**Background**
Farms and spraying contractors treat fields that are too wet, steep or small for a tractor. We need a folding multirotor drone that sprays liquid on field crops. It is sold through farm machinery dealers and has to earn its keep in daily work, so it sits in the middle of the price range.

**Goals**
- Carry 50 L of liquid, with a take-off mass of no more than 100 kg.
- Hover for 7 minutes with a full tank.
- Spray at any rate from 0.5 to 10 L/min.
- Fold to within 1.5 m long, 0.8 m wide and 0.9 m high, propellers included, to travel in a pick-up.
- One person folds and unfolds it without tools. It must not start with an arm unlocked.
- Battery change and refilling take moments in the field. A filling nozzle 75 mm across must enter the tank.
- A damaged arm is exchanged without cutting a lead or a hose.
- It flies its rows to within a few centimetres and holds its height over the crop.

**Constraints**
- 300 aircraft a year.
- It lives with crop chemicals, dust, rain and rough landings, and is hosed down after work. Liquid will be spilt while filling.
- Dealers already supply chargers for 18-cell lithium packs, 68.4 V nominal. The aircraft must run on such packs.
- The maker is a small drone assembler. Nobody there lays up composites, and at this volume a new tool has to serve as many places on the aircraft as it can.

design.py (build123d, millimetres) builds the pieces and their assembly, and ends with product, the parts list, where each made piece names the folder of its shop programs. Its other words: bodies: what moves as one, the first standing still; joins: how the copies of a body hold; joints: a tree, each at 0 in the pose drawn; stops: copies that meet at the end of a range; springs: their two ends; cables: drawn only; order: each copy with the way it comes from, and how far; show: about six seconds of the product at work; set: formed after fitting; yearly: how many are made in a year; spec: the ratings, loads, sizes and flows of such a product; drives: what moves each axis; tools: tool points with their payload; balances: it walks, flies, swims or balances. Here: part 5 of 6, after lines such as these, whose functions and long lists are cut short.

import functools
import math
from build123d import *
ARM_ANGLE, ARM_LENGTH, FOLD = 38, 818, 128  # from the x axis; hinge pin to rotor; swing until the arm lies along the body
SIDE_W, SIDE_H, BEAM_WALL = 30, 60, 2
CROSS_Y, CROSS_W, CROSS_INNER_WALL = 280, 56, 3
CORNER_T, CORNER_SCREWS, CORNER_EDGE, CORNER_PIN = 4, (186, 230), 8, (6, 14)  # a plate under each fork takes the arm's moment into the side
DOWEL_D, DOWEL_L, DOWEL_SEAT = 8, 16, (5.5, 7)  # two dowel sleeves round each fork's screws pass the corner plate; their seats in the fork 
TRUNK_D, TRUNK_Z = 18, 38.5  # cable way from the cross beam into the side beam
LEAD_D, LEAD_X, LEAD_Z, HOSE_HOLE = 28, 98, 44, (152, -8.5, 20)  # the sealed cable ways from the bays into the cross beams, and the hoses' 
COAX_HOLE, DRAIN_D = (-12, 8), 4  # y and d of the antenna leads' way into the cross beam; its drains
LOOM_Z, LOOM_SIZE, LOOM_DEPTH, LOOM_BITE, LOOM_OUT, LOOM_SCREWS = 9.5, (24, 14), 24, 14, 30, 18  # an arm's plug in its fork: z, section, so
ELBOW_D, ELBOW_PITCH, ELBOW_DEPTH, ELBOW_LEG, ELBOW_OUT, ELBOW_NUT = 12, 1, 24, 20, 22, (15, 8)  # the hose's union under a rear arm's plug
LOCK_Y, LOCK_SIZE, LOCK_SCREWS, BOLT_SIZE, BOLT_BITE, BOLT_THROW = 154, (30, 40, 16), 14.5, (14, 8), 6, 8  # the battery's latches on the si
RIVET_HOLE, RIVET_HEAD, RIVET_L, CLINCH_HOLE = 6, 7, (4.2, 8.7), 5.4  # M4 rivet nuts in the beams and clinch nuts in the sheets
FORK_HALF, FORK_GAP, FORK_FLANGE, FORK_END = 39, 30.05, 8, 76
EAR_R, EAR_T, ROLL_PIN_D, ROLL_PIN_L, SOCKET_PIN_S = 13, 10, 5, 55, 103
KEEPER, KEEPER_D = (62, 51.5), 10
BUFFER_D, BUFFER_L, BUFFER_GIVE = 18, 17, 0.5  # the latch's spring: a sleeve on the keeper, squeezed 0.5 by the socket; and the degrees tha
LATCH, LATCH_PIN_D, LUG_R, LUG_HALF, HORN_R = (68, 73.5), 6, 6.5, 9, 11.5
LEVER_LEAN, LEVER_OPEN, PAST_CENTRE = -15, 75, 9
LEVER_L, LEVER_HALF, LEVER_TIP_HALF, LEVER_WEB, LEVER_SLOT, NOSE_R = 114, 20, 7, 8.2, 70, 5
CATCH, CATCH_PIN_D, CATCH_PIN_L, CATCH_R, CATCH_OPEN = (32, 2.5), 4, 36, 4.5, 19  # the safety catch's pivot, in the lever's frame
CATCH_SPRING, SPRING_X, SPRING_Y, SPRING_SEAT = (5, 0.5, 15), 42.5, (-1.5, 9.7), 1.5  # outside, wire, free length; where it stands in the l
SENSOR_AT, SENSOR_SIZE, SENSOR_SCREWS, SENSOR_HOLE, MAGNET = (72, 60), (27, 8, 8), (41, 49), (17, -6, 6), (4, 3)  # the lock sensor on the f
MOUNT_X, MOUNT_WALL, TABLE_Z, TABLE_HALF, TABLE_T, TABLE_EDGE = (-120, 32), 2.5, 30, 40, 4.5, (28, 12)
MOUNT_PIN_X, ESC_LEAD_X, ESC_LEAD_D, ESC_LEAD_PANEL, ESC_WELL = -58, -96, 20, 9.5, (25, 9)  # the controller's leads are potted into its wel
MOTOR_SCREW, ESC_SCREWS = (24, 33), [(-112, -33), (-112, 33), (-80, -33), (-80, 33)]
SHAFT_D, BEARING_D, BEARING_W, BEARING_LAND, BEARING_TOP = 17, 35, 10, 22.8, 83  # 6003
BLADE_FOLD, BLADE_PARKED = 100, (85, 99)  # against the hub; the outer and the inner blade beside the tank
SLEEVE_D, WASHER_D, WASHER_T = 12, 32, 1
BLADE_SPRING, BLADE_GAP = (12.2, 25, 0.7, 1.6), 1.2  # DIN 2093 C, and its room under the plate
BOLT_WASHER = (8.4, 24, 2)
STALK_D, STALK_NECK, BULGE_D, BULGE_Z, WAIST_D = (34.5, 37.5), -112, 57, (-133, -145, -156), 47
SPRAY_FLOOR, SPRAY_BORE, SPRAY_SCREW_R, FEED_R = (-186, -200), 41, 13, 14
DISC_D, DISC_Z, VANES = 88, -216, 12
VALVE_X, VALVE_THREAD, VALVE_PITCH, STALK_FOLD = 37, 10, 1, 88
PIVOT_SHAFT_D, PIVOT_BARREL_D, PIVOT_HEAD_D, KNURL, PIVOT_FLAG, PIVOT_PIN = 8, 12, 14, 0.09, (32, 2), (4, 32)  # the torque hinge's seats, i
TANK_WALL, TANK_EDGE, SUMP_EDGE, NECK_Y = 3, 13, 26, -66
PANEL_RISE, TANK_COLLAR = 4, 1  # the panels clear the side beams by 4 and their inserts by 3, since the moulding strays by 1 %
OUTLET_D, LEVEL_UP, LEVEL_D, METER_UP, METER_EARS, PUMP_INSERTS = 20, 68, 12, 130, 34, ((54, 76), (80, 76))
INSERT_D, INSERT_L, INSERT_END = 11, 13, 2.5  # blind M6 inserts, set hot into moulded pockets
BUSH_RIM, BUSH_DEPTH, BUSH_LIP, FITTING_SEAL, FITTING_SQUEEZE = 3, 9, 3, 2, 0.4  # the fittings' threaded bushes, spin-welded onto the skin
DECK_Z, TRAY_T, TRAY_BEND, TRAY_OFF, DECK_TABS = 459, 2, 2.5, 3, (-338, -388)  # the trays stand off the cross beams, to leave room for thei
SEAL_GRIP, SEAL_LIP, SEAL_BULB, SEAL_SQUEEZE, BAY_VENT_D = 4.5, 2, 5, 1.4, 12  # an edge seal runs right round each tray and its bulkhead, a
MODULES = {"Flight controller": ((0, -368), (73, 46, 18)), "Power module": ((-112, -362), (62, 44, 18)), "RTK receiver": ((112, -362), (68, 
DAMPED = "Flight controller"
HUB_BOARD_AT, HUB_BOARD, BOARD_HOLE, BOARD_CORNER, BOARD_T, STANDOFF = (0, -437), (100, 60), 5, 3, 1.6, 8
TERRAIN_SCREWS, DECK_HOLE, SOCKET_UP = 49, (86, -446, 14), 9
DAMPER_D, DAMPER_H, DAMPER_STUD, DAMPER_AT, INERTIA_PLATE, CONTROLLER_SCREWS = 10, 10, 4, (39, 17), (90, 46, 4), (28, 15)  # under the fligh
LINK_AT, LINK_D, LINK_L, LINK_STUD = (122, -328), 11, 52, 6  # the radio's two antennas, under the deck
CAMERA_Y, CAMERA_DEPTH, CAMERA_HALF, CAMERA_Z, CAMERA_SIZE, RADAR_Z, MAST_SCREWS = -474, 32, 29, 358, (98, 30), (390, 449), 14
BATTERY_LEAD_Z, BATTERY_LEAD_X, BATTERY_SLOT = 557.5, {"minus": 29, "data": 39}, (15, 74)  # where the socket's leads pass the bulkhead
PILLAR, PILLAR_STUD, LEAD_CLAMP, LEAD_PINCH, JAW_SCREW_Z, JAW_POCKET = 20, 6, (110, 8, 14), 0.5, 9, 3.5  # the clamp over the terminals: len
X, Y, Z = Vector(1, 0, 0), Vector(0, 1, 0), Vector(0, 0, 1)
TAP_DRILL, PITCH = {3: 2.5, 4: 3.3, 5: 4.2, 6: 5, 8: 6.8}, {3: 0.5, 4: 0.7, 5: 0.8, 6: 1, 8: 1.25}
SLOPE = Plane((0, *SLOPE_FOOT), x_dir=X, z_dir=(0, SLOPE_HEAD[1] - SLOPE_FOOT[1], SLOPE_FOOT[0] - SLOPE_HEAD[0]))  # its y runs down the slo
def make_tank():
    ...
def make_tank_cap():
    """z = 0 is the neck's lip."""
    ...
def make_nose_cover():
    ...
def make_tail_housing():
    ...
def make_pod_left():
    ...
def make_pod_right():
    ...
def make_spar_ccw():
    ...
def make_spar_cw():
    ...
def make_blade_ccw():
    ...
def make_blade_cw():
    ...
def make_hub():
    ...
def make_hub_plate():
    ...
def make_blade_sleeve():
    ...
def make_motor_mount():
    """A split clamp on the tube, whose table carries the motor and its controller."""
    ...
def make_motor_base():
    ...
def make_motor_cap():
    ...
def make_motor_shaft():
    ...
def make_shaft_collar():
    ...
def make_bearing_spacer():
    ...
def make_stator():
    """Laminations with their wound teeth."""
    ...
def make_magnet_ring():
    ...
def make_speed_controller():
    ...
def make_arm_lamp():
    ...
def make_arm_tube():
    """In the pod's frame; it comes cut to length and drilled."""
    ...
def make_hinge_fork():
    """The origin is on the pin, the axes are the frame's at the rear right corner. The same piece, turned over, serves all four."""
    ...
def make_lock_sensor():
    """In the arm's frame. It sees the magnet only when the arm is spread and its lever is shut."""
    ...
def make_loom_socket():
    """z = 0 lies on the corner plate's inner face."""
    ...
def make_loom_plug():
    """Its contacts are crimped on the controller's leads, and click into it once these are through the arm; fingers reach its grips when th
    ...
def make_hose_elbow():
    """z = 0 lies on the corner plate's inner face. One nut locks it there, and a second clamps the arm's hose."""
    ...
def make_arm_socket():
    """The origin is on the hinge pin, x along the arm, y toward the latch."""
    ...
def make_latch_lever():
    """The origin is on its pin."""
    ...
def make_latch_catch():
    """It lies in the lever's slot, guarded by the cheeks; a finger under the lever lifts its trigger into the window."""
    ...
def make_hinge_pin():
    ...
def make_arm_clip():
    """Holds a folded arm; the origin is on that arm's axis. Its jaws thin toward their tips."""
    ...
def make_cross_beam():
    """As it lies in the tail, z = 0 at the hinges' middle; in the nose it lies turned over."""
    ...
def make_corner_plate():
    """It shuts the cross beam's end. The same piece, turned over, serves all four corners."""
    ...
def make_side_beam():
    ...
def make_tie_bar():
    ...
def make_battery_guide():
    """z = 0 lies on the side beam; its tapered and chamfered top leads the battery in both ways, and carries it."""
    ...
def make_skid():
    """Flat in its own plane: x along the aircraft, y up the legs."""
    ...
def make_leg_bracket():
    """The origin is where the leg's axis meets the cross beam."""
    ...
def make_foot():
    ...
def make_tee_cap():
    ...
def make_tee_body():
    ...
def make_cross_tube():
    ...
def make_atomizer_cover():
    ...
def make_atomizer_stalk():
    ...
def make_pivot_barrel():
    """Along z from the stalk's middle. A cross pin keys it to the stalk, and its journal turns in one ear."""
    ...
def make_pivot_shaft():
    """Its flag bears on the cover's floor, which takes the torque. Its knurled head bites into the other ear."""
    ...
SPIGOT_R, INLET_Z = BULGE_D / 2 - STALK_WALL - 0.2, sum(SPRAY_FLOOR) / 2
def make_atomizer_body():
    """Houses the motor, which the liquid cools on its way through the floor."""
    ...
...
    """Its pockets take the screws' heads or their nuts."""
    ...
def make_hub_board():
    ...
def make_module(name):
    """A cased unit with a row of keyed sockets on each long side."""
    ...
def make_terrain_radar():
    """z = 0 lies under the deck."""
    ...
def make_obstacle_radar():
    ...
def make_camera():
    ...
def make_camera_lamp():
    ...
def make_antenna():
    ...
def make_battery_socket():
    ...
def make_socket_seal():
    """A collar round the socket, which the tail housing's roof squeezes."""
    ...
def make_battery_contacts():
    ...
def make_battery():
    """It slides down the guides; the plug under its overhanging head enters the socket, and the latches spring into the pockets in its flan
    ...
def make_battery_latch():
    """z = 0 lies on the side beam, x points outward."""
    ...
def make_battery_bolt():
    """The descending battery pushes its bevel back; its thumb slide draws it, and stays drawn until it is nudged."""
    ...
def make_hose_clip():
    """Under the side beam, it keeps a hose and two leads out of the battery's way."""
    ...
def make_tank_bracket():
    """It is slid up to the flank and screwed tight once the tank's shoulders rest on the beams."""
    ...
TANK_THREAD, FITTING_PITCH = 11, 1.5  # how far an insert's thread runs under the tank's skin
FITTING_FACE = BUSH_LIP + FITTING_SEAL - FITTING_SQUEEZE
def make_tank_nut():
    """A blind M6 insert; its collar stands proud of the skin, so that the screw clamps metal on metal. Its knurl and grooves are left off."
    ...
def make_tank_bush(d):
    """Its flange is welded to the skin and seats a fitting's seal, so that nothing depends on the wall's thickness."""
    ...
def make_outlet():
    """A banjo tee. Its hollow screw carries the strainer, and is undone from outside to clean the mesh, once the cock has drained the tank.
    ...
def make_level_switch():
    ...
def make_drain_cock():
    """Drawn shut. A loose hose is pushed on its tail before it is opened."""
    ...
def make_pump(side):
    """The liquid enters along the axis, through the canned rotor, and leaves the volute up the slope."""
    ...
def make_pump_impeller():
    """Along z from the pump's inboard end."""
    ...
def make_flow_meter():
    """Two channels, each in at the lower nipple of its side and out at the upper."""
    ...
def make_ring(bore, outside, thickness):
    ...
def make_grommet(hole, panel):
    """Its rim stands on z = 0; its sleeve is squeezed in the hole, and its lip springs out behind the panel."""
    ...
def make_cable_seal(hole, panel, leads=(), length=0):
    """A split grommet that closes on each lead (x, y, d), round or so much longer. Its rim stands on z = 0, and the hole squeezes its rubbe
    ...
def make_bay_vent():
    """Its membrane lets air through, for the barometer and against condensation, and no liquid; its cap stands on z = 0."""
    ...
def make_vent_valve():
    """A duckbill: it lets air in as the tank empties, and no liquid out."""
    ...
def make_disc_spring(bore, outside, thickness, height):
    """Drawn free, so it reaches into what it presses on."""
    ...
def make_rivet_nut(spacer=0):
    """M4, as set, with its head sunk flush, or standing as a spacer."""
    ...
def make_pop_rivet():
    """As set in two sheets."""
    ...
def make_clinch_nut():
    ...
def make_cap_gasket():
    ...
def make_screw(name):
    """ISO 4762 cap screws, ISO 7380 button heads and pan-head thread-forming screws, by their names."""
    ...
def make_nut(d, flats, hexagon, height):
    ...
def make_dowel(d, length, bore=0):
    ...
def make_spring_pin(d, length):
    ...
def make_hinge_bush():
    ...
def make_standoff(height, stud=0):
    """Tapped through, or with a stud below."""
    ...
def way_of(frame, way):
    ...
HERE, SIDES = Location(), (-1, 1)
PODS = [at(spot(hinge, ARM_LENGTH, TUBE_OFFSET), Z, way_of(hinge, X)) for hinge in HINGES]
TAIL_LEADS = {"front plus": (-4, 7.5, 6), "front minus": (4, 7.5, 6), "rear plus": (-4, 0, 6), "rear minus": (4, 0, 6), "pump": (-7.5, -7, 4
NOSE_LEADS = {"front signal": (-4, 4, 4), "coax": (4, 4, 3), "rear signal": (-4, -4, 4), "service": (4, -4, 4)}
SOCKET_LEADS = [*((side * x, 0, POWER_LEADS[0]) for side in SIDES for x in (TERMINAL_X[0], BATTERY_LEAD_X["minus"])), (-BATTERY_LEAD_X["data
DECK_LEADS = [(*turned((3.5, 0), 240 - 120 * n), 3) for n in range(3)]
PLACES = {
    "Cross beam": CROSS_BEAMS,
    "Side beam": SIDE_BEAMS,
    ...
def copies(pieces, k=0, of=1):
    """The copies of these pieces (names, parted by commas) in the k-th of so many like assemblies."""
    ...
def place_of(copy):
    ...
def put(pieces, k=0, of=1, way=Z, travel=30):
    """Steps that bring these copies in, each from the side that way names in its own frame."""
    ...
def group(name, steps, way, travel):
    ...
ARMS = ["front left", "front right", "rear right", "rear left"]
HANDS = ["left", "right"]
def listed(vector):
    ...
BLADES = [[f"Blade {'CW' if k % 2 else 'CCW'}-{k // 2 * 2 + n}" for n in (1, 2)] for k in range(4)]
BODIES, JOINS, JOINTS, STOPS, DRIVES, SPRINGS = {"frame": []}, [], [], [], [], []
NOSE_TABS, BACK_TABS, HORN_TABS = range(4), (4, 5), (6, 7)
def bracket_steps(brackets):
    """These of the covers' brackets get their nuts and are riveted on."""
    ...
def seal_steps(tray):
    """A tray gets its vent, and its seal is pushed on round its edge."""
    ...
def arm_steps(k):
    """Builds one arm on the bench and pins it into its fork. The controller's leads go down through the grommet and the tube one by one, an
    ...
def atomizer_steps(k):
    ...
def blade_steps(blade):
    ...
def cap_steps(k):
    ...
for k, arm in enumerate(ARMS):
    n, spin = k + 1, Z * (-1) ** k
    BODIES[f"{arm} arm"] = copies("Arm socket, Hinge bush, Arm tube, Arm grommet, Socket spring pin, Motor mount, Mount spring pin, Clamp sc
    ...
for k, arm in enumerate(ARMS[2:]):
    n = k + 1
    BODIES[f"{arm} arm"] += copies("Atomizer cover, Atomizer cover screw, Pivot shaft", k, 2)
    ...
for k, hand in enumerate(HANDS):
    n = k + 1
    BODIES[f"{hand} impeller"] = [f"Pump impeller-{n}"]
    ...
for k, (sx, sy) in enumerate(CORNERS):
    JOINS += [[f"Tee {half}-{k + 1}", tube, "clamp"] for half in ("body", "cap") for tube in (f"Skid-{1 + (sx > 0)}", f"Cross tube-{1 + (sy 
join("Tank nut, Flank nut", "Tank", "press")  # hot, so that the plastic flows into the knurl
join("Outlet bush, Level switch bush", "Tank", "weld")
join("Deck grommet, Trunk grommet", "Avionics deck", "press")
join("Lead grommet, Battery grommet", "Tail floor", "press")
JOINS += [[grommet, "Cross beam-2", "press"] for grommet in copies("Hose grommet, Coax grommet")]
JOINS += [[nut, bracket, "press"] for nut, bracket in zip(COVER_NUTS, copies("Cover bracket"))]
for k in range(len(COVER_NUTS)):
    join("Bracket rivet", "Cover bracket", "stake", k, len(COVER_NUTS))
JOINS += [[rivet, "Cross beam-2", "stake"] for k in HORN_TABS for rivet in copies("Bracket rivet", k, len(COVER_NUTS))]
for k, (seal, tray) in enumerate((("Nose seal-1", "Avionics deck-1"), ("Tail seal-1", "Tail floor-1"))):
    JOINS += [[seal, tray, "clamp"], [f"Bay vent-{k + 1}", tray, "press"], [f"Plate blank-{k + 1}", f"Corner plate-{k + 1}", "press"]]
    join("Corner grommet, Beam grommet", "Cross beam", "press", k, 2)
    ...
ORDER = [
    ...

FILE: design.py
    *put("Lead clamp"), *put("Pillar screw"), *put("Clamp jaw", 0, 2), *group("front jaw", [*put("Clamp jaw", 1, 2), *put("Jaw nut", travel=10)], Z, 30), *put("Jaw screw", travel=50),
    *put("Battery socket, Battery contacts, Socket seal"), *put("Socket screw"),
    *group("avionics", [
        *put("Avionics deck"), *bracket_steps(NOSE_TABS), *seal_steps(0), *put("Deck grommet"), *put("Standoff", 0, 2), *put("Standoff screw", 0, 2), *put("Hub board"), *put("Board screw", 0, 2),
        *(step for k, hand in enumerate(HANDS) for step in group(f"{hand} rib", [*put(f"Deck rib {hand}"), *put("Rib nut", k, 2, travel=5)], Z, 110)), *put("Rib foot screw"), *put("Link antenna", way=-Z), *put("Link antenna nut", travel=15),
        *group("damped controller", [*put(DAMPED), *put("Inertia plate", way=-Z), *put("Inertia plate screw"), *put("Damper", way=-Z, travel=10)], Z, 30), *put("Damper screw"), *put(", ".join(name for name in MODULES if name != DAMPED)), *put("Module screw"),
        *put("Terrain radar", way=-Z), *put("Radar screw"),
        *(step for k in range(2) for step in group(f"{HANDS[k]} bracket", [*put("Camera bracket", k, 2), *put("Mast nut", k, 2, travel=5)], -Z, 30)), *put("Mast screw"), *put("Obstacle radar", way=-Y, travel=50),
        {"put": copies("Camera, Camera lamp"), "from": [0, -1, 0], "travel": 50}, *put("Camera screw")], -Y, 40), {"put": copies("Tray screw")[:2], "from": listed(-Y), "travel": 30}, *put("Rib screw"),
    *put("Trunk grommet, Lead grommet, Battery grommet, Hose grommet, Coax grommet", travel=12),
    *(step for k in range(4) for step in arm_steps(k)), *atomizer_steps(0), *atomizer_steps(1),
    *put("Nose cover", travel=230), *put("Nose screw"), *group("tail", [*put("Tail housing"), *put("Antenna"), *put("Antenna nut", travel=15)], Z, 150), *put("Tail screw"),
    *group("tank", [
        *put("Tank"), *put("Tank nut, Flank nut, Outlet bush, Level switch bush"), *put("Outlet, Outlet seal", travel=45), *put("Level switch, Level switch seal", travel=40), *put("Drain cock, Drain seal"),
        *({"put": [f"Pump {hand}-1", f"Pump impeller-{k + 1}"], "from": listed(SLOPE.z_dir), "travel": 30} for k, hand in enumerate(HANDS)), *put("Flow meter"), *put("Tank screw")], Z, 560),
    *put("Tank bracket", way=-X), *put("Tank bracket screw"), *put("Flank screw", travel=45),
    *cap_steps(0), *cap_steps(1),
    *put("Hub"), *put("Hub screw", travel=50), *put("Blade sleeve"), *put("Lower blade washer"), *(step for pair in BLADES for blade in pair for step in blade_steps(blade)),
    *put("Upper blade washer"), *put("Blade spring"), *put("Hub plate"), *put("Blade bolt washer"), *put("Blade bolt", travel=40),
    {**put("Battery", travel=320)[0], "aside": {bolt: listed(way_of(place_of(bolt), X * BOLT_THROW)) for bolt in copies("Battery bolt")}},
]


def parked(arms):
    """The blades of these arms, swung in over them."""
    return {f"{ARMS[k]} blade {b + 1}": (1, -1)[b] * BLADE_PARKED[b != k % 2] for k in arms for b in range(2)}


SHOW = [  # the arms fold one side at a time, so that it stays on its feet
    {"light": True, "seconds": 0.3},
    {"move": {drive["joint"]: 1440 for drive in DRIVES}, "seconds": 2.4, "steady": True},
    {"move": {**parked((0, 1)), **{f"{arm} catch": CATCH_OPEN for arm in ARMS}, **{f"{arm} fold": -BUFFER_GIVE for arm in ARMS}, **{f"{arm} atomizer": STALK_FOLD for arm in ARMS[2:]}}, "seconds": 0.5},
    {"move": {f"{arm} latch": LEVER_OPEN for arm in ARMS}, "seconds": 0.4},
    {"move": {f"{arm} catch": 0 for arm in ARMS}, "seconds": 0.1},
    *(step for front, rear in ((0, 3), (1, 2)) for step in (
        {"move": {f"{ARMS[front]} fold": FOLD}, "seconds": 0.6},
        {"move": {f"{ARMS[rear]} fold": 55}, "seconds": 0.3},
        {"move": parked([rear]), "seconds": 0.3},
        {"move": {f"{ARMS[rear]} fold": FOLD}, "seconds": 0.4})),
]


def made(folder, material, finish, **more):
    return {"folder": folder, "material": material, "finish": finish, **more}


def unit(name, material, finish, grams, *threads):
    return {"bought": name, "material": material, "finish": finish, "grams": grams, **({"threads": list(threads)} if threads else {})}


def thread(mouth, way, d, length, male=False, pitch=None):
    return {"male": male, "d": d, "pitch": pitch or PITCH[d], "from": listed(mouth), "to": listed(Vector(mouth) + way * length)}


def screw(name, finish="#26272a zinc steel"):
    return {"bought": name, "finish": finish}


def module_threads(name):
    return [thread(hole, Z, 3, 7) for hole in module_holes(name)]


def grommet(hole, panel):
    return unit(f"thin-wall rubber cable grommet for a {hole} hole in a {panel} panel", RUBBER, "black rubber", round(hole / 30, 1))


def cable_seal(hole, what, grams):
    return unit(f"split rubber cable seal IP66 for a {hole} hole, {what}", RUBBER, "black rubber", grams)


def edge_seal_unit(length):
    return unit(f"edge seal with a wire-cored clip for a 2 sheet and a {SEAL_BULB} sponge bulb, {length} long, ends bonded into a ring", "closed-cell EPDM foam on a solid EPDM channel", "black rubber", round(length / 30))


def tank_bush(d):
    return unit(f"spin-weld tank fitting M{d} x {FITTING_PITCH}", "HDPE", "white plastic", d / 5, thread(Z * BUSH_LIP, -Z, d, BUSH_DEPTH + BUSH_LIP, pitch=FITTING_PITCH))


def fitting_thread(d):
    return thread(Z * FITTING_FACE, -Z, d, FITTING_FACE + BUSH_DEPTH - 1, True, FITTING_PITCH)


def dowel(d, length):
    return unit(f"hardened dowel pin {d} m6 x {length}, stainless, ISO 8734", "hardened stainless steel 420", "stainless steel", round(d * d * length / 165, 1))


def disc_spring(series, size, newtons, grams):
    bore, outside, thickness, _ = size
    return {**unit(f"disc spring DIN 2093 {series}, {outside} x {bore} x {thickness}, {newtons} N, stainless", "stainless spring steel 301", "stainless steel", grams), "flexible": True}


def mast_threads(heights):
    return [thread((side * CAMERA_HALF, 0, z), X * -side, 4, 8) for side in SIDES for z in heights]


AL6061, AL6063, AL7075, AL5052, NYLON = "aluminium 6061-T6", "aluminium 6063-T6", "aluminium 7075-T6", "aluminium 5052-H32", "PA6-GF30"
STAINLESS, SPRING_WIRE, SHAFT_STEEL, RUBBER = "stainless steel 303", "stainless steel 304", "alloy steel 42CrMo4", "rubber EPDM"
PLATE_STEEL = "stainless steel 304"  # annealed, so that it leaves the compass alone
CLIP_TPU, CLIP_HARDNESS, GASKET_FOAM = "TPU", "64 Shore D", "foam"  # closed-cell EPDM
ANODISED, BLACK, GREY = "#1e1f21 anodised aluminium", "#1b1c1e plastic", "#9b9d9f plastic"
MOTOR = "frameless outrunner motor kit 130 x 25, 36 slots, 42 poles, 50 rpm/V, 18S, 3.5 kW, 8 kW peak"
CONTROLLER = "potted FOC speed controller 18S 80 A, 180 A peak, PWM and CAN, with arm lamp, a fused 8 A outlet, and potted leads that end in crimp contacts"
SPRAY_MOTOR = "sealed brushless motor 36 x 46 with driver and a valve output on its own input, 18S 360 W, 20000 rpm"  # its full speed holds to 2.8 L/min; at 6 L/min it turns at 9000
PUMP = "canned brushless pump motor with impeller and driver, 18S 110 W, 8 L/min at 2 bar, sealed plug"
CAMERA = "FPV camera 12 V with two 4 W searchlights"
CONNECTOR = "sealed blade battery socket 100 V 350 A, 600 A peak, contacts floating 2, with CAN pins and leads"
LOOM = "keyed latching panel connector IP67, 100 V, 2 crimp contacts of 90 A, 180 A peak, and 6 for signals"
ELBOW = "bulkhead elbow M12 x 1 with lock nut and nuts for two 12 x 8 hoses"
SLAM_LATCH = "spring-loaded slam latch 30 x 40 with thumb slide and hold-open detent, 8 throw"
OUTLET = "banjo tank outlet M20 x 1.5 with 50-mesh strainer and FKM seal, with nuts for two 12 x 8 hoses"
LEVEL_SWITCH = "optical level switch 12 V, M12 x 1.5, with FKM seal and sealed plug"
DRAIN_COCK = "quarter-turn drain cock M20 x 1.5 with FKM seal, tail for a 13 hose, and 1.5 m of that hose, loose"
TORQUE_HINGE = "torque hinge cartridge 12 x 43, 2.5 N m, with cross-drilled barrel, knurled head and flag"
SPRING_PIN = unit("slotted spring pin ISO 8752 5 x 55, stainless", "stainless spring steel 301", "stainless steel", 5.2)
RIVET_THREAD = thread(Z * -RIVET_L[0], -Z, 4, RIVET_L[1] - RIVET_L[0])
TANK_NUT = unit(f"blind knurled heat-set insert M6 x {INSERT_L} with a {TANK_COLLAR} collar", "stainless steel 316", "stainless steel", 8, thread(Z * TANK_COLLAR, -Z, 6, TANK_COLLAR + TANK_THREAD))
BOARD_STANDOFF = unit("hexagon standoff M3 x 8, female-female, 5.5 across flats, brass", "brass", "brass", 1.41, thread((0, 0, 0), Z, 3, STANDOFF))

if __name__ == "__main__":
    cross_beam = make_cross_beam()
    side_beam = make_side_beam()
    rivet_nut = make_rivet_nut()
    spacer_nut = make_rivet_nut(TRAY_OFF)
    cap_m6x20 = make_screw("ISO4762 M6x20")
    tie_bar = make_tie_bar()
    cap_m6x12 = make_screw("ISO4762 M6x12")
    hinge_fork = make_hinge_fork()
    cap_m6x25 = make_screw("ISO4762 M6x25")
    cap_m6x35 = make_screw("ISO4762 M6x35")
    cap_m6x40 = make_screw("ISO4762 M6x40")
    corner_plate = make_corner_plate()
    corner_pin = make_spring_pin(*CORNER_PIN)
    loom_socket = make_loom_socket()
    loom_plug = make_loom_plug()
    hose_elbow = make_hose_elbow()
    elbow_nut = make_nut(ELBOW_D, ELBOW_NUT[0], ELBOW_NUT[1], ELBOW_NUT[1])
    plate_blank = make_cable_seal(ELBOW_D + 0.2, CORNER_T)
    sensor_grommet = make_cable_seal(SENSOR_HOLE[2], CORNER_T, [(0, 0, 2.5)])
    lock_sensor = make_lock_sensor()
    button_m3x16 = make_screw("ISO7380 M3x16")
    lever_magnet = make_ring(0, *MAGNET)
    keeper_pin = make_dowel(KEEPER_D, 2 * FORK_HALF + 2)
    hinge_pin = make_hinge_pin()
    hinge_washer = make_ring(6.4, 18, 1.6)
    button_m6x12 = make_screw("ISO7380 M6x12")
    arm_clip = make_arm_clip()
    button_m4x16 = make_screw("ISO7380 M4x16")
    battery_guide = make_battery_guide()
    button_m4x12 = make_screw("ISO7380 M4x12")
    leg_bracket = make_leg_bracket()
    cap_m6x16 = make_screw("ISO4762 M6x16")
    cap_m5x45 = make_screw("ISO4762 M5x45")
    nut_m5 = make_nut(5, 8, 4.7, 6.2)
    skid = make_skid()
    foot = make_foot()
    cross_tube = make_cross_tube()
    tee_body = make_tee_body()
    tee_cap = make_tee_cap()
    tapping_3_5x13 = make_screw("TAPPING 3.5x13")
    arm_socket = make_arm_socket()
    hinge_bush = make_hinge_bush()
    latch_lever = make_latch_lever()
    latch_pin = make_dowel(LATCH_PIN_D, 2 * LEVER_HALF)
    arm_tube = make_arm_tube()
    spring_pin = make_spring_pin(ROLL_PIN_D, ROLL_PIN_L)
    motor_mount = make_motor_mount()
    cap_m5x16 = make_screw("ISO4762 M5x16")
    motor_base = make_motor_base()
    cap_m5x20 = make_screw("ISO4762 M5x20")
    stator = make_stator()
    outer_ring = make_ring(BEARING_LAND + 0.1, BEARING_D, BEARING_W)
    inner_ring = make_ring(SHAFT_D, BEARING_LAND, BEARING_W)
    bearing_spacer = make_bearing_spacer()
    motor_shaft = make_motor_shaft()
    motor_cap = make_motor_cap()
    magnet_ring = make_magnet_ring()
    shaft_collar = make_shaft_collar()
    speed_controller = make_speed_controller()
    arm_lamp = make_arm_lamp()
    cap_m4x20 = make_screw("ISO4762 M4x20")
    pod_left = make_pod_left()
    pod_right = make_pod_right()
    button_m4x10 = make_screw("ISO7380 M4x10")
    hub = make_hub()
    hub_plate = make_hub_plate()
    blade_sleeve = make_blade_sleeve()
    blade_washer = make_ring(SLEEVE_D + 0.2, WASHER_D, WASHER_T)
    blade_spring = make_disc_spring(*BLADE_SPRING)
    button_m8x35 = make_screw("ISO7380 M8x35")
    blade_ccw = make_blade_ccw()
    blade_cw = make_blade_cw()
    atomizer_cover = make_atomizer_cover()
    cap_m4x10 = make_screw("ISO4762 M4x10")
    pivot_barrel = make_pivot_barrel()
    pivot_shaft = make_pivot_shaft()
    atomizer_stalk = make_atomizer_stalk()
    button_m3x8 = make_screw("ISO7380 M3x8")
    atomizer_body = make_atomizer_body()
    atomizer_motor = make_atomizer_motor()
    atomizer_rotor = make_atomizer_rotor()
    drip_valve = make_drip_valve()
    disc_guard = make_disc_guard()
    button_m3x20 = make_screw("ISO7380 M3x20")
    spray_disc = make_spray_disc()
    disc_washer = make_ring(5.3, 15, 1)
    button_m5x10 = make_screw("ISO7380 M5x10")
    tank = make_tank()
    tank_cap = make_tank_cap()
    cap_gasket = make_cap_gasket()
    vent_valve = make_vent_valve()
    tank_nut = make_tank_nut()
    outlet = make_outlet()
    outlet_seal = make_ring(OUTLET_D, OUTLET_D + 10, FITTING_SEAL)
    level_switch = make_level_switch()
    level_seal = make_ring(LEVEL_D, LEVEL_D + 9, FITTING_SEAL)
    drain_cock = make_drain_cock()
    trunk_grommet = make_cable_seal(LEAD_D, TRAY_T, NOSE_LEADS.values())
    corner_grommet = make_grommet(TRUNK_D, CROSS_INNER_WALL)
    beam_grommet = make_grommet(LEAD_D, BEAM_WALL)
    lead_grommet = make_cable_seal(LEAD_D, TRAY_T, TAIL_LEADS.values())
    battery_grommet = make_cable_seal(BATTERY_SLOT[0], TRAY_T, SOCKET_LEADS, BATTERY_SLOT[1])
    coax_grommet = make_cable_seal(COAX_HOLE[1], BEAM_WALL, [(0, 0, 3)])
    hose_grommet = make_grommet(HOSE_HOLE[2], CROSS_INNER_WALL)
    deck_grommet = make_cable_seal(DECK_HOLE[2], TRAY_T, DECK_LEADS)
    pump_left = make_pump(-1)
    pump_right = make_pump(1)
    pump_impeller = make_pump_impeller()
    flow_meter = make_flow_meter()
    avionics_deck = make_avionics_deck()
    tail_floor = make_tail_floor()
    standoff = make_standoff(STANDOFF)
    pillar = make_standoff(PILLAR, PILLAR_STUD)
    lead_clamp = make_lead_clamp()
    clamp_jaw = make_clamp_jaw()
    cap_m4x40 = make_screw("ISO4762 M4x40")
    nut_m4 = make_nut(4, 7, 3.2, 3.2)
    cover_bracket = make_cover_bracket()
    pop_rivet = make_pop_rivet()
    bay_vent = make_bay_vent()
    button_m3x5 = make_screw("ISO7380 M3x5")
    hub_board = make_hub_board()
    power_board = make_power_board()
    flight_controller = make_module("Flight controller")
    power_module = make_module("Power module")
    rtk_receiver = make_module("RTK receiver")
    radio_receiver = make_module("Radio receiver")
    terrain_radar = make_terrain_radar()
    camera_bracket = make_camera_bracket()
    clinch_nut = make_clinch_nut()
    button_m4x8 = make_screw("ISO7380 M4x8")
    obstacle_radar = make_obstacle_radar()
    camera = make_camera()
    camera_lamp = make_camera_lamp()
    nose_cover = make_nose_cover()
    tail_housing = make_tail_housing()
    antenna = make_antenna()
    nut_m10 = make_nut(10, 16, 5, 5)
    battery_socket = make_battery_socket()
    battery_contacts = make_battery_contacts()
    battery = make_battery()
    latch_catch = make_latch_catch()
    catch_pin = make_dowel(CATCH_PIN_D, CATCH_PIN_L)
    catch_spring = make_ring(CATCH_SPRING[0] - 2 * CATCH_SPRING[1], CATCH_SPRING[0], SPRING_Y[1] - SPRING_Y[0])
    keeper_buffer = make_ring(KEEPER_D - 0.3, BUFFER_D, BUFFER_L)
    fork_sleeve = make_dowel(DOWEL_D, DOWEL_L, 6.2)
    arm_grommet = make_grommet(ESC_LEAD_D, ESC_LEAD_PANEL)
    battery_latch = make_battery_latch()
    battery_bolt = make_battery_bolt()
    hose_clip = make_hose_clip()
    tank_bracket = make_tank_bracket()
    outlet_bush = make_tank_bush(OUTLET_D)
    level_bush = make_tank_bush(LEVEL_D)
    deck_rib_left = make_deck_rib_left()
    deck_rib_right = make_deck_rib_right()
    damper = make_damper()
    inertia_plate = make_inertia_plate()
    link_antenna = make_link_antenna()
    nut_m6 = make_nut(6, 10, 3.2, 3.2)
    nose_seal = make_nose_seal()
    tail_seal = make_tail_seal()
    socket_seal = make_socket_seal()
    pivot_pin = make_spring_pin(*PIVOT_PIN)
    bolt_washer = make_ring(*BOLT_WASHER)
    spar_ccw = make_spar_ccw()
    spar_cw = make_spar_cw()
    assembly = Compound(children=[
        *[place * cross_beam for place in PLACES["Cross beam"]],  # Cross beam
        *[place * side_beam for place in PLACES["Side beam"]],  # Side beam
        *[place * spacer_nut for place in PLACES["Cross rivet nut"]],  # Cross rivet nut
        *[place * rivet_nut for place in PLACES["Side rivet nut"]],  # Side rivet nut
        *[place * cap_m6x16 for place in PLACES["Frame screw"]],  # Frame screw
        *[place * tie_bar for place in PLACES["Tie bar"]],  # Tie bar
        *[place * cap_m6x40 for place in PLACES["Tie screw"]],  # Tie screw
        *[place * corner_plate for place in PLACES["Corner plate"]],  # Corner plate
        *[place * corner_pin for place in PLACES["Corner pin"]],  # Corner pin
        *[place * cap_m6x16 for place in PLACES["Corner screw"]],  # Corner screw
        *[place * loom_socket for place in PLACES["Loom socket"]],  # Loom socket
        *[place * button_m3x8 for place in PLACES["Loom socket screw"]],  # Loom socket screw
        *[place * loom_plug for place in PLACES["Loom plug"]],  # Loom plug
        *[place * hose_elbow for place in PLACES["Hose elbow"]],  # Hose elbow
        *[place * elbow_nut for place in PLACES["Elbow nut"]],  # Elbow nut
        *[place * plate_blank for place in PLACES["Plate blank"]],  # Plate blank
        *[place * sensor_grommet for place in PLACES["Sensor grommet"]],  # Sensor grommet
        *[place * hinge_fork for place in PLACES["Hinge fork"]],  # Hinge fork
        *[place * fork_sleeve for place in PLACES["Fork sleeve"]],  # Fork sleeve
        *[place * cap_m6x35 for place in PLACES["Fork screw"]],  # Fork screw
        *[place * cap_m6x25 for place in PLACES["Fork tie screw"]],  # Fork tie screw
        *[place * lock_sensor for place in PLACES["Lock sensor"]],  # Lock sensor
        *[place * button_m3x16 for place in PLACES["Sensor screw"]],  # Sensor screw
        *[place * keeper_pin for place in PLACES["Keeper pin"]],  # Keeper pin
        *[place * keeper_buffer for place in PLACES["Keeper buffer"]],  # Keeper buffer
        *[place * hinge_pin for place in PLACES["Hinge pin"]],  # Hinge pin
        *[place * hinge_washer for place in PLACES["Hinge washer"]],  # Hinge washer
        *[place * button_m6x12 for place in PLACES["Hinge screw"]],  # Hinge screw
        *[place * arm_clip for place in PLACES["Arm clip"]],  # Arm clip
        *[place * button_m4x16 for place in PLACES["Clip screw"]],  # Clip screw
        *[place * battery_guide for place in PLACES["Battery guide"]],  # Battery guide
        *[place * button_m4x12 for place in PLACES["Guide screw"]],  # Guide screw
        *[place * battery_latch for place in PLACES["Battery latch"]],  # Battery latch
        *[place * battery_bolt for place in PLACES["Battery bolt"]],  # Battery bolt
        *[place * button_m4x8 for place in PLACES["Lock screw"]],  # Lock screw
        *[place * hose_clip for place in PLACES["Hose clip"]],  # Hose clip
        *[place * button_m4x8 for place in PLACES["Hose clip screw"]],  # Hose clip screw

        *[place * leg_bracket for place in PLACES["Leg bracket"]],  # Leg bracket
        *[place * cap_m6x16 for place in PLACES["Bracket screw"]],  # Bracket screw
        *[place * cap_m5x45 for place in PLACES["Leg bolt"]],  # Leg bolt
        *[place * nut_m5 for place in PLACES["Leg nut"]],  # Leg nut
        *[place * skid for place in PLACES["Skid"]],  # Skid
        *[place * foot for place in PLACES["Foot"]],  # Foot
        *[place * cross_tube for place in PLACES["Cross tube"]],  # Cross tube
        *[place * tee_body for place in PLACES["Tee body"]],  # Tee body
        *[place * tee_cap for place in PLACES["Tee cap"]],  # Tee cap
        *[place * tapping_3_5x13 for place in PLACES["Tee screw"]],  # Tee screw
        *[place * arm_socket for place in PLACES["Arm socket"]],  # Arm socket
        *[place * hinge_bush for place in PLACES["Hinge bush"]],  # Hinge bush
        *[place * latch_lever for place in PLACES["Latch lever"]],  # Latch lever
        *[place * latch_pin for place in PLACES["Latch pin"]],  # Latch pin
        *[place * lever_magnet for place in PLACES["Lever magnet"]],  # Lever magnet
        *[place * latch_catch for place in PLACES["Latch catch"]],  # Latch catch
        *[place * catch_pin for place in PLACES["Catch pin"]],  # Catch pin
        *[place * catch_spring for place in PLACES["Catch spring"]],  # Catch spring
        *[place * arm_tube for place in PLACES["Arm tube"]],  # Arm tube
        *[place * spring_pin for place in PLACES["Socket spring pin"]],  # Socket spring pin
        *[place * motor_mount for place in PLACES["Motor mount"]],  # Motor mount
        *[place * spring_pin for place in PLACES["Mount spring pin"]],  # Mount spring pin
        *[place * cap_m5x16 for place in PLACES["Clamp screw"]],  # Clamp screw
        *[place * arm_grommet for place in PLACES["Arm grommet"]],  # Arm grommet
        *[place * motor_base for place in PLACES["Motor base"]],  # Motor base
        *[place * cap_m5x20 for place in PLACES["Motor screw"]],  # Motor screw
        *[place * stator for place in PLACES["Stator"]],  # Stator
        *[place * outer_ring for place in PLACES["Bearing outer ring"]],  # Bearing outer ring
        *[place * inner_ring for place in PLACES["Bearing inner ring"]],  # Bearing inner ring
        *[place * bearing_spacer for place in PLACES["Bearing spacer"]],  # Bearing spacer
        *[place * motor_shaft for place in PLACES["Motor shaft"]],  # Motor shaft
        *[place * motor_cap for place in PLACES["Motor cap"]],  # Motor cap
        *[place * magnet_ring for place in PLACES["Magnet ring"]],  # Magnet ring
        *[place * shaft_collar for place in PLACES["Shaft collar"]],  # Shaft collar
        *[place * button_m6x12 for place in PLACES["Collar screw"]],  # Collar screw
        *[place * speed_controller for place in PLACES["Speed controller"]],  # Speed controller
        *[place * arm_lamp for place in PLACES["Arm lamp"]],  # Arm lamp
        *[place * cap_m4x20 for place in PLACES["Controller screw"]],  # Controller screw
        *[place * pod_left for place in PLACES["Pod left"]],  # Pod left
        *[place * pod_right for place in PLACES["Pod right"]],  # Pod right
        *[place * button_m4x10 for place in PLACES["Pod screw"]],  # Pod screw
        *[place * hub for place in PLACES["Hub"]],  # Hub
        *[place * cap_m6x20 for place in PLACES["Hub screw"]],  # Hub screw
        *[place * hub_plate for place in PLACES["Hub plate"]],  # Hub plate
        *[place * blade_sleeve for place in PLACES["Blade sleeve"]],  # Blade sleeve
        *[place * blade_washer for place in PLACES["Lower blade washer"]],  # Lower blade washer
        *[place * blade_washer for place in PLACES["Upper blade washer"]],  # Upper blade washer
        *[place * blade_spring for place in PLACES["Blade spring"]],  # Blade spring
        *[place * bolt_washer for place in PLACES["Blade bolt washer"]],  # Blade bolt washer
        *[place * button_m8x35 for place in PLACES["Blade bolt"]],  # Blade bolt
        *[place * blade_ccw for place in PLACES["Blade CCW"]],  # Blade CCW
        *[place * blade_cw for place in PLACES["Blade CW"]],  # Blade CW
        *[place * spar_ccw for place in PLACES["Spar CCW"]],  # Spar CCW
        *[place * spar_cw for place in PLACES["Spar CW"]],  # Spar CW
        *[place * atomizer_cover for place in PLACES["Atomizer cover"]],  # Atomizer cover
        *[place * cap_m4x10 for place in PLACES["Atomizer cover screw"]],  # Atomizer cover screw
        *[place * pivot_barrel for place in PLACES["Pivot barrel"]],  # Pivot barrel
        *[place * pivot_shaft for place in PLACES["Pivot shaft"]],  # Pivot shaft
        *[place * pivot_pin for place in PLACES["Pivot pin"]],  # Pivot pin
        *[place * atomizer_stalk for place in PLACES["Atomizer stalk"]],  # Atomizer stalk
        *[place * button_m3x8 for place in PLACES["Stalk screw"]],  # Stalk screw
        *[place * atomizer_body for place in PLACES["Atomizer body"]],  # Atomizer body
        *[place * atomizer_motor for place in PLACES["Atomizer motor"]],  # Atomizer motor
        *[place * atomizer_rotor for place in PLACES["Atomizer rotor"]],  # Atomizer rotor
        *[place * drip_valve for place in PLACES["Drip valve"]],  # Drip valve
        *[place * disc_guard for place in PLACES["Disc guard"]],  # Disc guard
        *[place * button_m3x20 for place in PLACES["Guard screw"]],  # Guard screw
        *[place * spray_disc for place in PLACES["Spray disc"]],  # Spray disc
        *[place * disc_washer for place in PLACES["Disc washer"]],  # Disc washer
        *[place * button_m5x10 for place in PLACES["Disc screw"]],  # Disc screw
        *[place * tank for place in PLACES["Tank"]],  # Tank
        *[place * tank_cap for place in PLACES["Tank cap"]],  # Tank cap
        *[place * cap_gasket for place in PLACES["Cap gasket"]],  # Cap gasket
        *[place * vent_valve for place in PLACES["Vent valve"]],  # Vent valve
        *[place * tank_nut for place in PLACES["Tank nut"]],  # Tank nut
        *[place * tank_nut for place in PLACES["Flank nut"]],  # Flank nut
        *[place * cap_m6x12 for place in PLACES["Flank screw"]],  # Flank screw
        *[place * tank_bracket for place in PLACES["Tank bracket"]],  # Tank bracket
        *[place * button_m4x8 for place in PLACES["Tank bracket screw"]],  # Tank bracket screw
        *[place * outlet_bush for place in PLACES["Outlet bush"]],  # Outlet bush
        *[place * level_bush for place in PLACES["Level switch bush"]],  # Level switch bush
        *[place * outlet for place in PLACES["Outlet"]],  # Outlet
        *[place * outlet_seal for place in PLACES["Outlet seal"]],  # Outlet seal
        *[place * level_switch for place in PLACES["Level switch"]],  # Level switch
        *[place * level_seal for place in PLACES["Level switch seal"]],  # Level switch seal
        *[place * drain_cock for place in PLACES["Drain cock"]],  # Drain cock
        *[place * outlet_seal for place in PLACES["Drain seal"]],  # Drain seal
        *[place * trunk_grommet for place in PLACES["Trunk grommet"]],  # Trunk grommet
        *[place * corner_grommet for place in PLACES["Corner grommet"]],  # Corner grommet
        *[place * beam_grommet for place in PLACES["Beam grommet"]],  # Beam grommet
        *[place * lead_grommet for place in PLACES["Lead grommet"]],  # Lead grommet
        *[place * battery_grommet for place in PLACES["Battery grommet"]],  # Battery grommet
        *[place * coax_grommet for place in PLACES["Coax grommet"]],  # Coax grommet
        *[place * hose_grommet for place in PLACES["Hose grommet"]],  # Hose grommet
        *[place * deck_grommet for place in PLACES["Deck grommet"]],  # Deck grommet
        *[place * pump_left for place in PLACES["Pump left"]],  # Pump left
        *[place * pump_right for place in PLACES["Pump right"]],  # Pump right
        *[place * pump_impeller for place in PLACES["Pump impeller"]],  # Pump impeller
        *[place * flow_meter for place in PLACES["Flow meter"]],  # Flow meter
        *[place * button_m6x12 for place in PLACES["Tank screw"]],  # Tank screw
        *[place * avionics_deck for place in PLACES["Avionics deck"]],  # Avionics deck
        *[place * deck_rib_left for place in PLACES["Deck rib left"]],  # Deck rib left
        *[place * deck_rib_right for place in PLACES["Deck rib right"]],  # Deck rib right
        *[place * clinch_nut for place in PLACES["Rib nut"]],  # Rib nut
        *[place * button_m4x8 for place in PLACES["Rib foot screw"]],  # Rib foot screw
        *[place * button_m4x16 for place in PLACES["Rib screw"]],  # Rib screw
        *[place * tail_floor for place in PLACES["Tail floor"]],  # Tail floor
        *[place * button_m4x16 for place in PLACES["Tray screw"]],  # Tray screw
        *[place * standoff for place in PLACES["Standoff"]],  # Standoff
        *[place * button_m3x5 for place in PLACES["Standoff screw"]],  # Standoff screw
        *[place * button_m3x5 for place in PLACES["Board screw"]],  # Board screw
        *[place * standoff for place in PLACES["Middle standoff"]],  # Middle standoff
        *[place * button_m3x5 for place in PLACES["Middle standoff screw"]],  # Middle standoff screw
        *[place * button_m3x5 for place in PLACES["Middle board screw"]],  # Middle board screw
        *[place * pillar for place in PLACES["Pillar"]],  # Pillar
        *[place * button_m3x8 for place in PLACES["Pillar screw"]],  # Pillar screw
        *[place * lead_clamp for place in PLACES["Lead clamp"]],  # Lead clamp
        *[place * clamp_jaw for place in PLACES["Clamp jaw"]],  # Clamp jaw
        *[place * cap_m4x40 for place in PLACES["Jaw screw"]],  # Jaw screw
        *[place * nut_m4 for place in PLACES["Jaw nut"]],  # Jaw nut
        *[place * cover_bracket for place in PLACES["Cover bracket"]],  # Cover bracket
        *[place * pop_rivet for place in PLACES["Bracket rivet"]],  # Bracket rivet
        *[place * bay_vent for place in PLACES["Bay vent"]],  # Bay vent
        *[place * hub_board for place in PLACES["Hub board"]],  # Hub board
        *[place * power_board for place in PLACES["Power board"]],  # Power board
        *[place * flight_controller for place in PLACES["Flight controller"]],  # Flight controller
        *[place * power_module for place in PLACES["Power module"]],  # Power module
        *[place * rtk_receiver for place in PLACES["RTK receiver"]],  # RTK receiver
        *[place * radio_receiver for place in PLACES["Radio receiver"]],  # Radio receiver
        *[place * button_m3x8 for place in PLACES["Module screw"]],  # Module screw
        *[place * damper for place in PLACES["Damper"]],  # Damper
        *[place * button_m3x5 for place in PLACES["Damper screw"]],  # Damper screw
        *[place * inertia_plate for place in PLACES["Inertia plate"]],  # Inertia plate
        *[place * button_m3x8 for place in PLACES["Inertia plate screw"]],  # Inertia plate screw
        *[place * link_antenna for place in PLACES["Link antenna"]],  # Link antenna
        *[place * nut_m6 for place in PLACES["Link antenna nut"]],  # Link antenna nut
        *[place * terrain_radar for place in PLACES["Terrain radar"]],  # Terrain radar
        *[place * button_m3x8 for place in PLACES["Radar screw"]],  # Radar screw
        *[place * camera_bracket for place in PLACES["Camera bracket"]],  # Camera bracket
        *[place * clinch_nut for place in PLACES["Mast nut"]],  # Mast nut
        *[place * button_m4x8 for place in PLACES["Mast screw"]],  # Mast screw
        *[place * obstacle_radar for place in PLACES["Obstacle radar"]],  # Obstacle radar
        *[place * camera for place in PLACES["Camera"]],  # Camera
        *[place * camera_lamp for place in PLACES["Camera lamp"]],  # Camera lamp
        *[place * button_m4x8 for place in PLACES["Camera screw"]],  # Camera screw
        *[place * nose_cover for place in PLACES["Nose cover"]],  # Nose cover
        *[place * nose_seal for place in PLACES["Nose seal"]],  # Nose seal
        *[place * clinch_nut for place in PLACES["Nose nut"]],  # Nose nut
        *[place * button_m4x8 for place in PLACES["Nose screw"]],  # Nose screw
        *[place * tail_housing for place in PLACES["Tail housing"]],  # Tail housing
        *[place * tail_seal for place in PLACES["Tail seal"]],  # Tail seal
        *[place * clinch_nut for place in PLACES["Tail nut"]],  # Tail nut
        *[place * button_m4x8 for place in PLACES["Tail screw"]],  # Tail screw
        *[place * antenna for place in PLACES["Antenna"]],  # Antenna
        *[place * nut_m10 for place in PLACES["Antenna nut"]],  # Antenna nut
        *[place * battery_socket for place in PLACES["Battery socket"]],  # Battery socket
        *[place * battery_contacts for place in PLACES["Battery contacts"]],  # Battery contacts
        *[place * socket_seal for place in PLACES["Socket seal"]],  # Socket seal
        *[place * button_m6x12 for place in PLACES["Socket screw"]],  # Socket screw
        *[place * battery for place in PLACES["Battery"]],  # Battery
    ])

product = {
    "name": "Folding 50 L spraying quadcopter",
    "yearly": 300,
    "pieces": {
        "Cross beam": made("cross_beam", AL6063, ANODISED),
        "Side beam": made("side_beam", AL6063, ANODISED),
        "Cross rivet nut": {**unit("blind rivet nut M4 with a spacer head 10 x 3, sheet 0.5-3, knurled", "zinc steel", "zinc steel", 2.5, RIVET_THREAD), "set": True},
        "Side rivet nut": {**unit("blind rivet nut M4, small countersunk head, sheet 0.5-3, knurled", "zinc steel", "zinc steel", 1.1, RIVET_THREAD), "set": True},
        "Frame screw": screw("ISO4762 M6x16"),
        "Tie bar": made("tie_bar", AL6061, ANODISED),
        "Tie screw": screw("ISO4762 M6x40"),
        "Corner plate": made("corner_plate", AL6061, ANODISED),
        "Corner pin": unit("slotted spring pin ISO 8752 6 x 14, stainless", "stainless spring steel 301", "stainless steel", 1.9),
        "Corner screw": screw("ISO4762 M6x16"),
        "Loom socket": unit(LOOM, "PA6 and copper", BLACK, 24, *(thread(X * side * LOOM_SCREWS, -Z, 3, 6) for side in SIDES)),
        "Loom socket screw": screw("ISO7380 M3x8"),
        "Loom plug": unit(LOOM, "PA6 and copper", BLACK, 26),
        "Hose elbow": unit(ELBOW, "PP", BLACK, 5, thread(Z * (ELBOW_OUT - 4), -Z, ELBOW_D, ELBOW_OUT - 4, True, ELBOW_PITCH)),
        "Elbow nut": unit(ELBOW, "PP", BLACK, 0.7, thread((0, 0, 0), Z, ELBOW_D, ELBOW_NUT[1], pitch=ELBOW_PITCH)),
        "Plate blank": unit(f"blind rubber grommet for a {ELBOW_D} hole in a {CORNER_T} panel", RUBBER, "black rubber", 1.2),
        "Sensor grommet": cable_seal(SENSOR_HOLE[2], "one lead", 0.3),
        "Hinge fork": made("hinge_fork", AL6061, ANODISED),
        "Fork sleeve": unit("hollow dowel sleeve 8 x 16 for an M6 screw, hardened stainless", "hardened stainless steel 420", "stainless steel", 2.4),
        "Fork screw": screw("ISO4762 M6x35"),
        "Fork tie screw": screw("ISO4762 M6x25"),
        "Lock sensor": unit("flat Hall switch IP67, 12 V 5 mA, open collector, with M3 inserts and potted lead", "PBT", BLACK, 4, *(thread((SENSOR_AT[0], t, FORK_GAP), -Z, 3, SENSOR_SIZE[2]) for t in SENSOR_SCREWS)),
        "Sensor screw": screw("ISO7380 M3x16"),
        "Keeper pin": dowel(KEEPER_D, 2 * FORK_HALF + 2),
        "Keeper buffer": unit("polyurethane spring sleeve 95 Shore A, 18 x 17, for a 10 pin", "polyurethane rubber", "black rubber", 3.7),
        "Hinge pin": made("hinge_pin", SHAFT_STEEL, "nickel"),
        "Hinge washer": unit("large washer ISO 7093 M6", "stainless steel 304", "stainless steel", 2.8),
        "Hinge screw": screw("ISO7380 M6x12", "stainless steel"),
        "Arm clip": made("arm_clip", CLIP_TPU, "black rubber"),
        "Clip screw": screw("ISO7380 M4x16"),
        "Battery guide": made("battery_guide", NYLON, BLACK),
        "Guide screw": screw("ISO7380 M4x12"),
        "Battery latch": unit(SLAM_LATCH, "PA6-GF30", BLACK, 12),
        "Battery bolt": unit(SLAM_LATCH, "stainless steel 304", "blackened steel", 34),
        "Lock screw": screw("ISO7380 M4x8", "stainless steel"),
        "Hose clip": unit("screw-mount nylon loom clip 20", "PA6", BLACK, 1.8),
        "Hose clip screw": screw("ISO7380 M4x8"),
        "Leg bracket": made("leg_bracket", AL6061, ANODISED),
        "Bracket screw": screw("ISO4762 M6x16"),
        "Leg bolt": screw("ISO4762 M5x45"),
        "Leg nut": screw("ISO7040 M5"),
        "Skid": made("skid", AL6061, ANODISED),
        "Foot": made("foot", RUBBER, "black rubber"),
        "Cross tube": made("cross_tube", AL6063, ANODISED),
        "Tee body": made("tee_body", NYLON, BLACK),
        "Tee cap": made("tee_cap", NYLON, BLACK),
        "Tee screw": screw("TAPPING 3.5x13"),
        "Arm socket": made("arm_socket", AL6061, ANODISED),
        "Hinge bush": unit("flanged composite bush 12 x 14 x 9, flange 20", "mild steel strip with sintered bronze and PTFE lining", "bronze", 3.96),
        "Latch lever": made("latch_lever", AL7075, ANODISED),
        "Latch pin": dowel(LATCH_PIN_D, 2 * LEVER_HALF),
        "Lever magnet": screw("MAGNET 4x3", "nickel"),
        "Latch catch": made("latch_catch", AL7075, ANODISED),
        "Catch pin": dowel(CATCH_PIN_D, CATCH_PIN_L),
        "Catch spring": made("catch_spring", SPRING_WIRE, "stainless steel"),
        "Arm tube": unit("roll-wrapped carbon tube 50 x 46 x 767, cut and drilled", "carbon fibre and epoxy", "#1d1e20 plastic", 355),
        "Socket spring pin": SPRING_PIN,
        "Motor mount": made("motor_mount", AL6063, ANODISED),
        "Mount spring pin": SPRING_PIN,
        "Clamp screw": screw("ISO4762 M5x16"),
        "Arm grommet": grommet(ESC_LEAD_D, ESC_LEAD_PANEL),
        "Motor base": made("motor_base", AL6061, ANODISED),
        "Motor screw": screw("ISO4762 M5x20"),
        "Stator": unit(MOTOR, "electrical steel and copper", "copper", 960),
        "Bearing outer ring": screw("BEARING 6003", "steel"),  # 2RS, C4: a lip seal on each side
        "Bearing inner ring": screw("BEARING 6003", "steel"),
        "Bearing spacer": made("bearing_spacer", AL6061, "aluminium"),
        "Motor shaft": made("motor_shaft", SHAFT_STEEL, "blackened steel"),
        "Motor cap": made("motor_cap", AL6061, ANODISED),
        "Magnet ring": unit(MOTOR, "steel and neodymium magnets", "#77787b steel", 560),
        "Shaft collar": made("shaft_collar", STAINLESS, "stainless steel"),
        "Collar screw": screw("ISO7380 M6x12"),
        "Speed controller": unit(CONTROLLER, "aluminium", ANODISED, 340, *(thread((x, y, TABLE_Z), Z, 4, 10) for x, y in ESC_SCREWS)),
        "Arm lamp": unit(CONTROLLER, "PC", "#e4e6e8 plastic", 10),
        "Controller screw": screw("ISO4762 M4x20"),
        "Pod left": made("pod_left", NYLON, BLACK),
        "Pod right": made("pod_right", NYLON, BLACK),
        "Pod screw": screw("ISO7380 M4x10"),
        "Hub": made("hub", AL7075, ANODISED),
        "Hub screw": screw("ISO4762 M6x20", "stainless steel"),
        "Hub plate": made("hub_plate", AL7075, ANODISED),
        "Blade sleeve": made("blade_sleeve", STAINLESS, "stainless steel"),
        "Lower blade washer": unit("glass-filled PTFE thrust washer 12 x 32 x 1", "PTFE", "white plastic", 1.5),
        "Upper blade washer": unit("glass-filled PTFE thrust washer 12 x 32 x 1", "PTFE", "white plastic", 1.5),
        "Blade spring": disc_spring("C", BLADE_SPRING, 600, 2.05),
        "Blade bolt washer": unit("large washer ISO 7093 M8", "stainless steel 304", "blackened steel", 6.3),
        "Blade bolt": screw("ISO7380 M8x35", "stainless steel"),
        "Blade CCW": made("blade_ccw", NYLON, "#232426 plastic"),
        "Blade CW": made("blade_cw", NYLON, "#232426 plastic"),
        "Spar CCW": made("spar_ccw", NYLON, "#232426 plastic"),
        "Spar CW": made("spar_cw", NYLON, "#232426 plastic"),
        "Atomizer cover": made("atomizer_cover", NYLON, BLACK),
        "Atomizer cover screw": screw("ISO4762 M4x10"),
        "Pivot barrel": unit(TORQUE_HINGE, "stainless steel 304", "stainless steel", 25),
        "Pivot shaft": unit(TORQUE_HINGE, "stainless steel 420", "blackened steel", 17),
        "Pivot pin": unit("slotted spring pin ISO 8752 4 x 32, stainless", "stainless spring steel 301", "stainless steel", 1.9),
        "Atomizer stalk": made("atomizer_stalk", NYLON, BLACK),
        "Stalk screw": screw("ISO7380 M3x8"),
        "Atomizer body": made("atomizer_body", AL6061, ANODISED),
        "Atomizer motor": unit(SPRAY_MOTOR, "aluminium", "aluminium", 130, *(thread((0, side * SPRAY_SCREW_R, SPRAY_FLOOR[0]), Z, 3, 6) for side in SIDES)),
        "Atomizer rotor": unit(SPRAY_MOTOR, "stainless steel 304", "stainless steel", 60, thread(Z * (DISC_Z + 0.2), Z, 5, 11.8)),
        "Drip valve": unit("coaxial PWM nozzle solenoid valve 18S 3 W, to 20 Hz, normally shut, M10 x 1 with thread seal, hose nut for 12 x 8", "stainless steel 316 and FKM", BLACK, 48,
                           thread((WAIST_D / 2, 0, INLET_Z), -X, VALVE_THREAD, 6, True, VALVE_PITCH)),
        "Disc guard": made("disc_guard", NYLON, BLACK),
        "Guard screw": screw("ISO7380 M3x20", "stainless steel"),
        "Spray disc": made("spray_disc", "acetal (POM)", "#d9dadb plastic"),
        "Disc washer": unit("large washer ISO 7093 M5", "stainless steel 304", "stainless steel", 1.2),
        "Disc screw": screw("ISO7380 M5x10", "stainless steel"),
        "Tank": made("tank", "HDPE", "#f4f4f2 plastic"),
        "Tank cap": made("tank_cap", "PP", BLACK),
        "Cap gasket": made("cap_gasket", GASKET_FOAM, "black rubber"),
        "Vent valve": unit("duckbill vent valve for a 6 hole, opens at 10 mbar", "rubber FKM", "black rubber", 0.4),
        "Tank nut": TANK_NUT,
        "Flank nut": TANK_NUT,
        "Flank screw": screw("ISO4762 M6x12", "stainless steel"),
        "Tank bracket": made("tank_bracket", AL5052, ANODISED),
        "Tank bracket screw": screw("ISO7380 M4x8", "stainless steel"),
        "Outlet bush": tank_bush(OUTLET_D),
        "Level switch bush": tank_bush(LEVEL_D),
        "Outlet": unit(OUTLET, "PP", BLACK, 24, fitting_thread(OUTLET_D)),
        "Outlet seal": unit(OUTLET, "rubber FKM", "black rubber", 1.4),
        "Level switch": unit(LEVEL_SWITCH, "PP", BLACK, 9, fitting_thread(LEVEL_D)),
        "Level switch seal": unit(LEVEL_SWITCH, "rubber FKM", "black rubber", 0.7),
        "Drain cock": unit(DRAIN_COCK, "PP", BLACK, 18, fitting_thread(OUTLET_D)),
        "Drain seal": unit(DRAIN_COCK, "rubber FKM", "black rubber", 1.4),
        "Trunk grommet": cable_seal(LEAD_D, "four leads", 4.5),
        "Corner grommet": grommet(TRUNK_D, CROSS_INNER_WALL),
        "Beam grommet": grommet(LEAD_D, BEAM_WALL),
        "Lead grommet": cable_seal(LEAD_D, "seven leads", 4),
        "Battery grommet": cable_seal("15 x 89", "five leads", 7),
        "Coax grommet": cable_seal(COAX_HOLE[1], "one lead", 0.4),
        "Hose grommet": grommet(HOSE_HOLE[2], CROSS_INNER_WALL),
        "Deck grommet": cable_seal(DECK_HOLE[2], "three leads", 1),
        "Pump left": unit(PUMP, "PP", BLACK, 270),
        "Pump right": unit(PUMP, "PP", BLACK, 270),
        "Pump impeller": unit(PUMP, "PP", "white plastic", 60),
        "Flow meter": unit("two-channel electromagnetic flow meter 12 V, 0.5 to 10 L/min each, pulse outputs, sealed plug, with dry-break hose couplings", "PP", BLACK, 140),
        "Tank screw": screw("ISO7380 M6x12", "stainless steel"),
        "Avionics deck": made("avionics_deck", AL5052, ANODISED),
        "Deck rib left": made("deck_rib_left", AL5052, ANODISED),
        "Deck rib right": made("deck_rib_right", AL5052, ANODISED),
        "Rib nut": screw("CLINCH M4", "zinc steel"),
        "Rib foot screw": screw("ISO7380 M4x8"),
        "Rib screw": screw("ISO7380 M4x16"),
        "Tail floor": made("tail_floor", AL5052, ANODISED),
        "Tray screw": screw("ISO7380 M4x16"),
        "Standoff": BOARD_STANDOFF,
        "Standoff screw": screw("ISO7380 M3x5"),
        "Board screw": screw("ISO7380 M3x5"),
        "Middle standoff": BOARD_STANDOFF,
        "Middle standoff screw": screw("ISO7380 M3x5"),
        "Middle board screw": screw("ISO7380 M3x5"),
        "Pillar": unit("male-female hexagon standoff M3 x 20 + 6, 5.5 across flats, brass", "brass", "brass", 4.45, thread((0, 0, 0), -Z, 3, PILLAR_STUD, male=True), thread(Z * PILLAR, -Z, 3, PILLAR_STUD)),
        "Pillar screw": screw("ISO7380 M3x8"),
        "Lead clamp": made("lead_clamp", "PA12", BLACK),
        "Clamp jaw": made("clamp_jaw", "PA12", BLACK),
        "Jaw screw": screw("ISO4762 M4x40"),
        "Jaw nut": screw("ISO4032 M4"),
        "Cover bracket": made("cover_bracket", AL5052, ANODISED),
        "Bracket rivet": {**unit("closed-end blind rivet 3.2 x 8, dome, aluminium, grip 3.5 to 5", "aluminium AlMg3.5", "aluminium", 0.4), "set": True},
        "Bay vent": unit(f"push-in ePTFE membrane vent IP67 for a {BAY_VENT_D} hole", "TPE", BLACK, 1.1),
        "Hub board": made("hub_board", "FR4", "green plastic"),
        "Power board": made("power_board", "FR4", "green plastic"),
        "Flight controller": unit("spraying flight controller 5 V 5 W with two IMUs, barometer and compass", "aluminium", ANODISED, 90, *module_threads("Flight controller")),
        "Power module": unit("DC-DC converter module 36 to 90 V in, 12 V 6 A out", "aluminium", "aluminium", 85, *module_threads("Power module")),
        "RTK receiver": unit("dual-antenna RTK GNSS receiver 12 V 3 W, CAN", "aluminium", ANODISED, 80, *module_threads("RTK receiver")),
        "Radio receiver": unit("2.4 GHz control and video link 12 V 6 W", "aluminium", BLACK, 60, *module_threads("Radio receiver")),
        "Module screw": screw("ISO7380 M3x8"),
        "Damper": unit("silicone gel vibration mount 10 x 10, M3 male and female, 0.5 N/mm, 0.1 in shear, loss factor 0.4", "silicone gel with brass plates", "black rubber", 1.8,
                       thread((0, 0, 0), Z, 3, 4), thread(Z * DAMPER_H, Z, 3, DAMPER_STUD, male=True)),
        "Damper screw": screw("ISO7380 M3x5"),
        "Inertia plate": made("inertia_plate", PLATE_STEEL, "stainless steel"),
        "Inertia plate screw": screw("ISO7380 M3x8", "stainless steel"),
        "Link antenna": unit("sealed 2.4 GHz stub antenna with M6 stud and coaxial lead", "ASA", BLACK, 8, thread((0, 0, 0), Z, LINK_STUD, 8, male=True)),
        "Link antenna nut": screw("ISO4035 M6", "brass"),
        "Terrain radar": unit("24 GHz terrain radar 12 V 2 W, CAN", "PC", BLACK, 95, *(thread(X * side * TERRAIN_SCREWS, -Z, 3, 8) for side in SIDES)),
        "Radar screw": screw("ISO7380 M3x8"),
        "Camera bracket": made("camera_bracket", AL5052, ANODISED),
        "Mast nut": screw("CLINCH M4", "zinc steel"),
        "Mast screw": screw("ISO7380 M4x8"),
        "Obstacle radar": unit("77 GHz obstacle radar 12 V 3 W, CAN", "PC", BLACK, 110, *mast_threads(MAST_SIDE_Z[1:])),
        "Camera": unit(CAMERA, "aluminium", BLACK, 105, *mast_threads(MAST_SIDE_Z[:1])),
        "Camera lamp": unit(CAMERA, "PC", "clear", 1),
        "Camera screw": screw("ISO7380 M4x8"),
        "Nose cover": made("nose_cover", "ASA", GREY),
        "Nose seal": edge_seal_unit(1260),
        "Nose nut": screw("CLINCH M4", "zinc steel"),
        "Nose screw": screw("ISO7380 M4x8"),
        "Tail housing": made("tail_housing", "ASA", GREY),
        "Tail seal": edge_seal_unit(1070),
        "Tail nut": screw("CLINCH M4", "zinc steel"),
        "Tail screw": screw("ISO7380 M4x8"),
        "Antenna": unit("helical RTK GNSS antenna 5 V with M10 stud", "ASA", GREY, 28, thread((0, 0, 0), -Z, 10, 12, True, 0.75)),
        "Antenna nut": screw("ISO4035 M10x0.75", "brass"),
        "Battery socket": unit(CONNECTOR, "PA6", BLACK, 60),
        "Battery contacts": unit(CONNECTOR, "PA6 and copper", "#f26419 plastic", 70),
        "Socket seal": unit(CONNECTOR, "closed-cell EPDM foam", "black rubber", 2),
        "Socket screw": screw("ISO7380 M6x12"),
        "Battery": unit("18S 30 Ah lithium smart battery 68.4 V 350 A, 520 A for 10 s, with protection board, thermistors, 600 A fuse and power button", "lithium pouch cells in a PC-ABS case", "#2b2c2e plastic", 13500),
    },
    "bodies": BODIES,
    "joins": JOINS,
    "joints": JOINTS,
    "stops": STOPS,
    "springs": SPRINGS,
    "drives": DRIVES,
    "tools": [{"on": "Tank-1", "at": [0, NECK_Y, 480], "payload_kg": 50}],
    "balances": True,
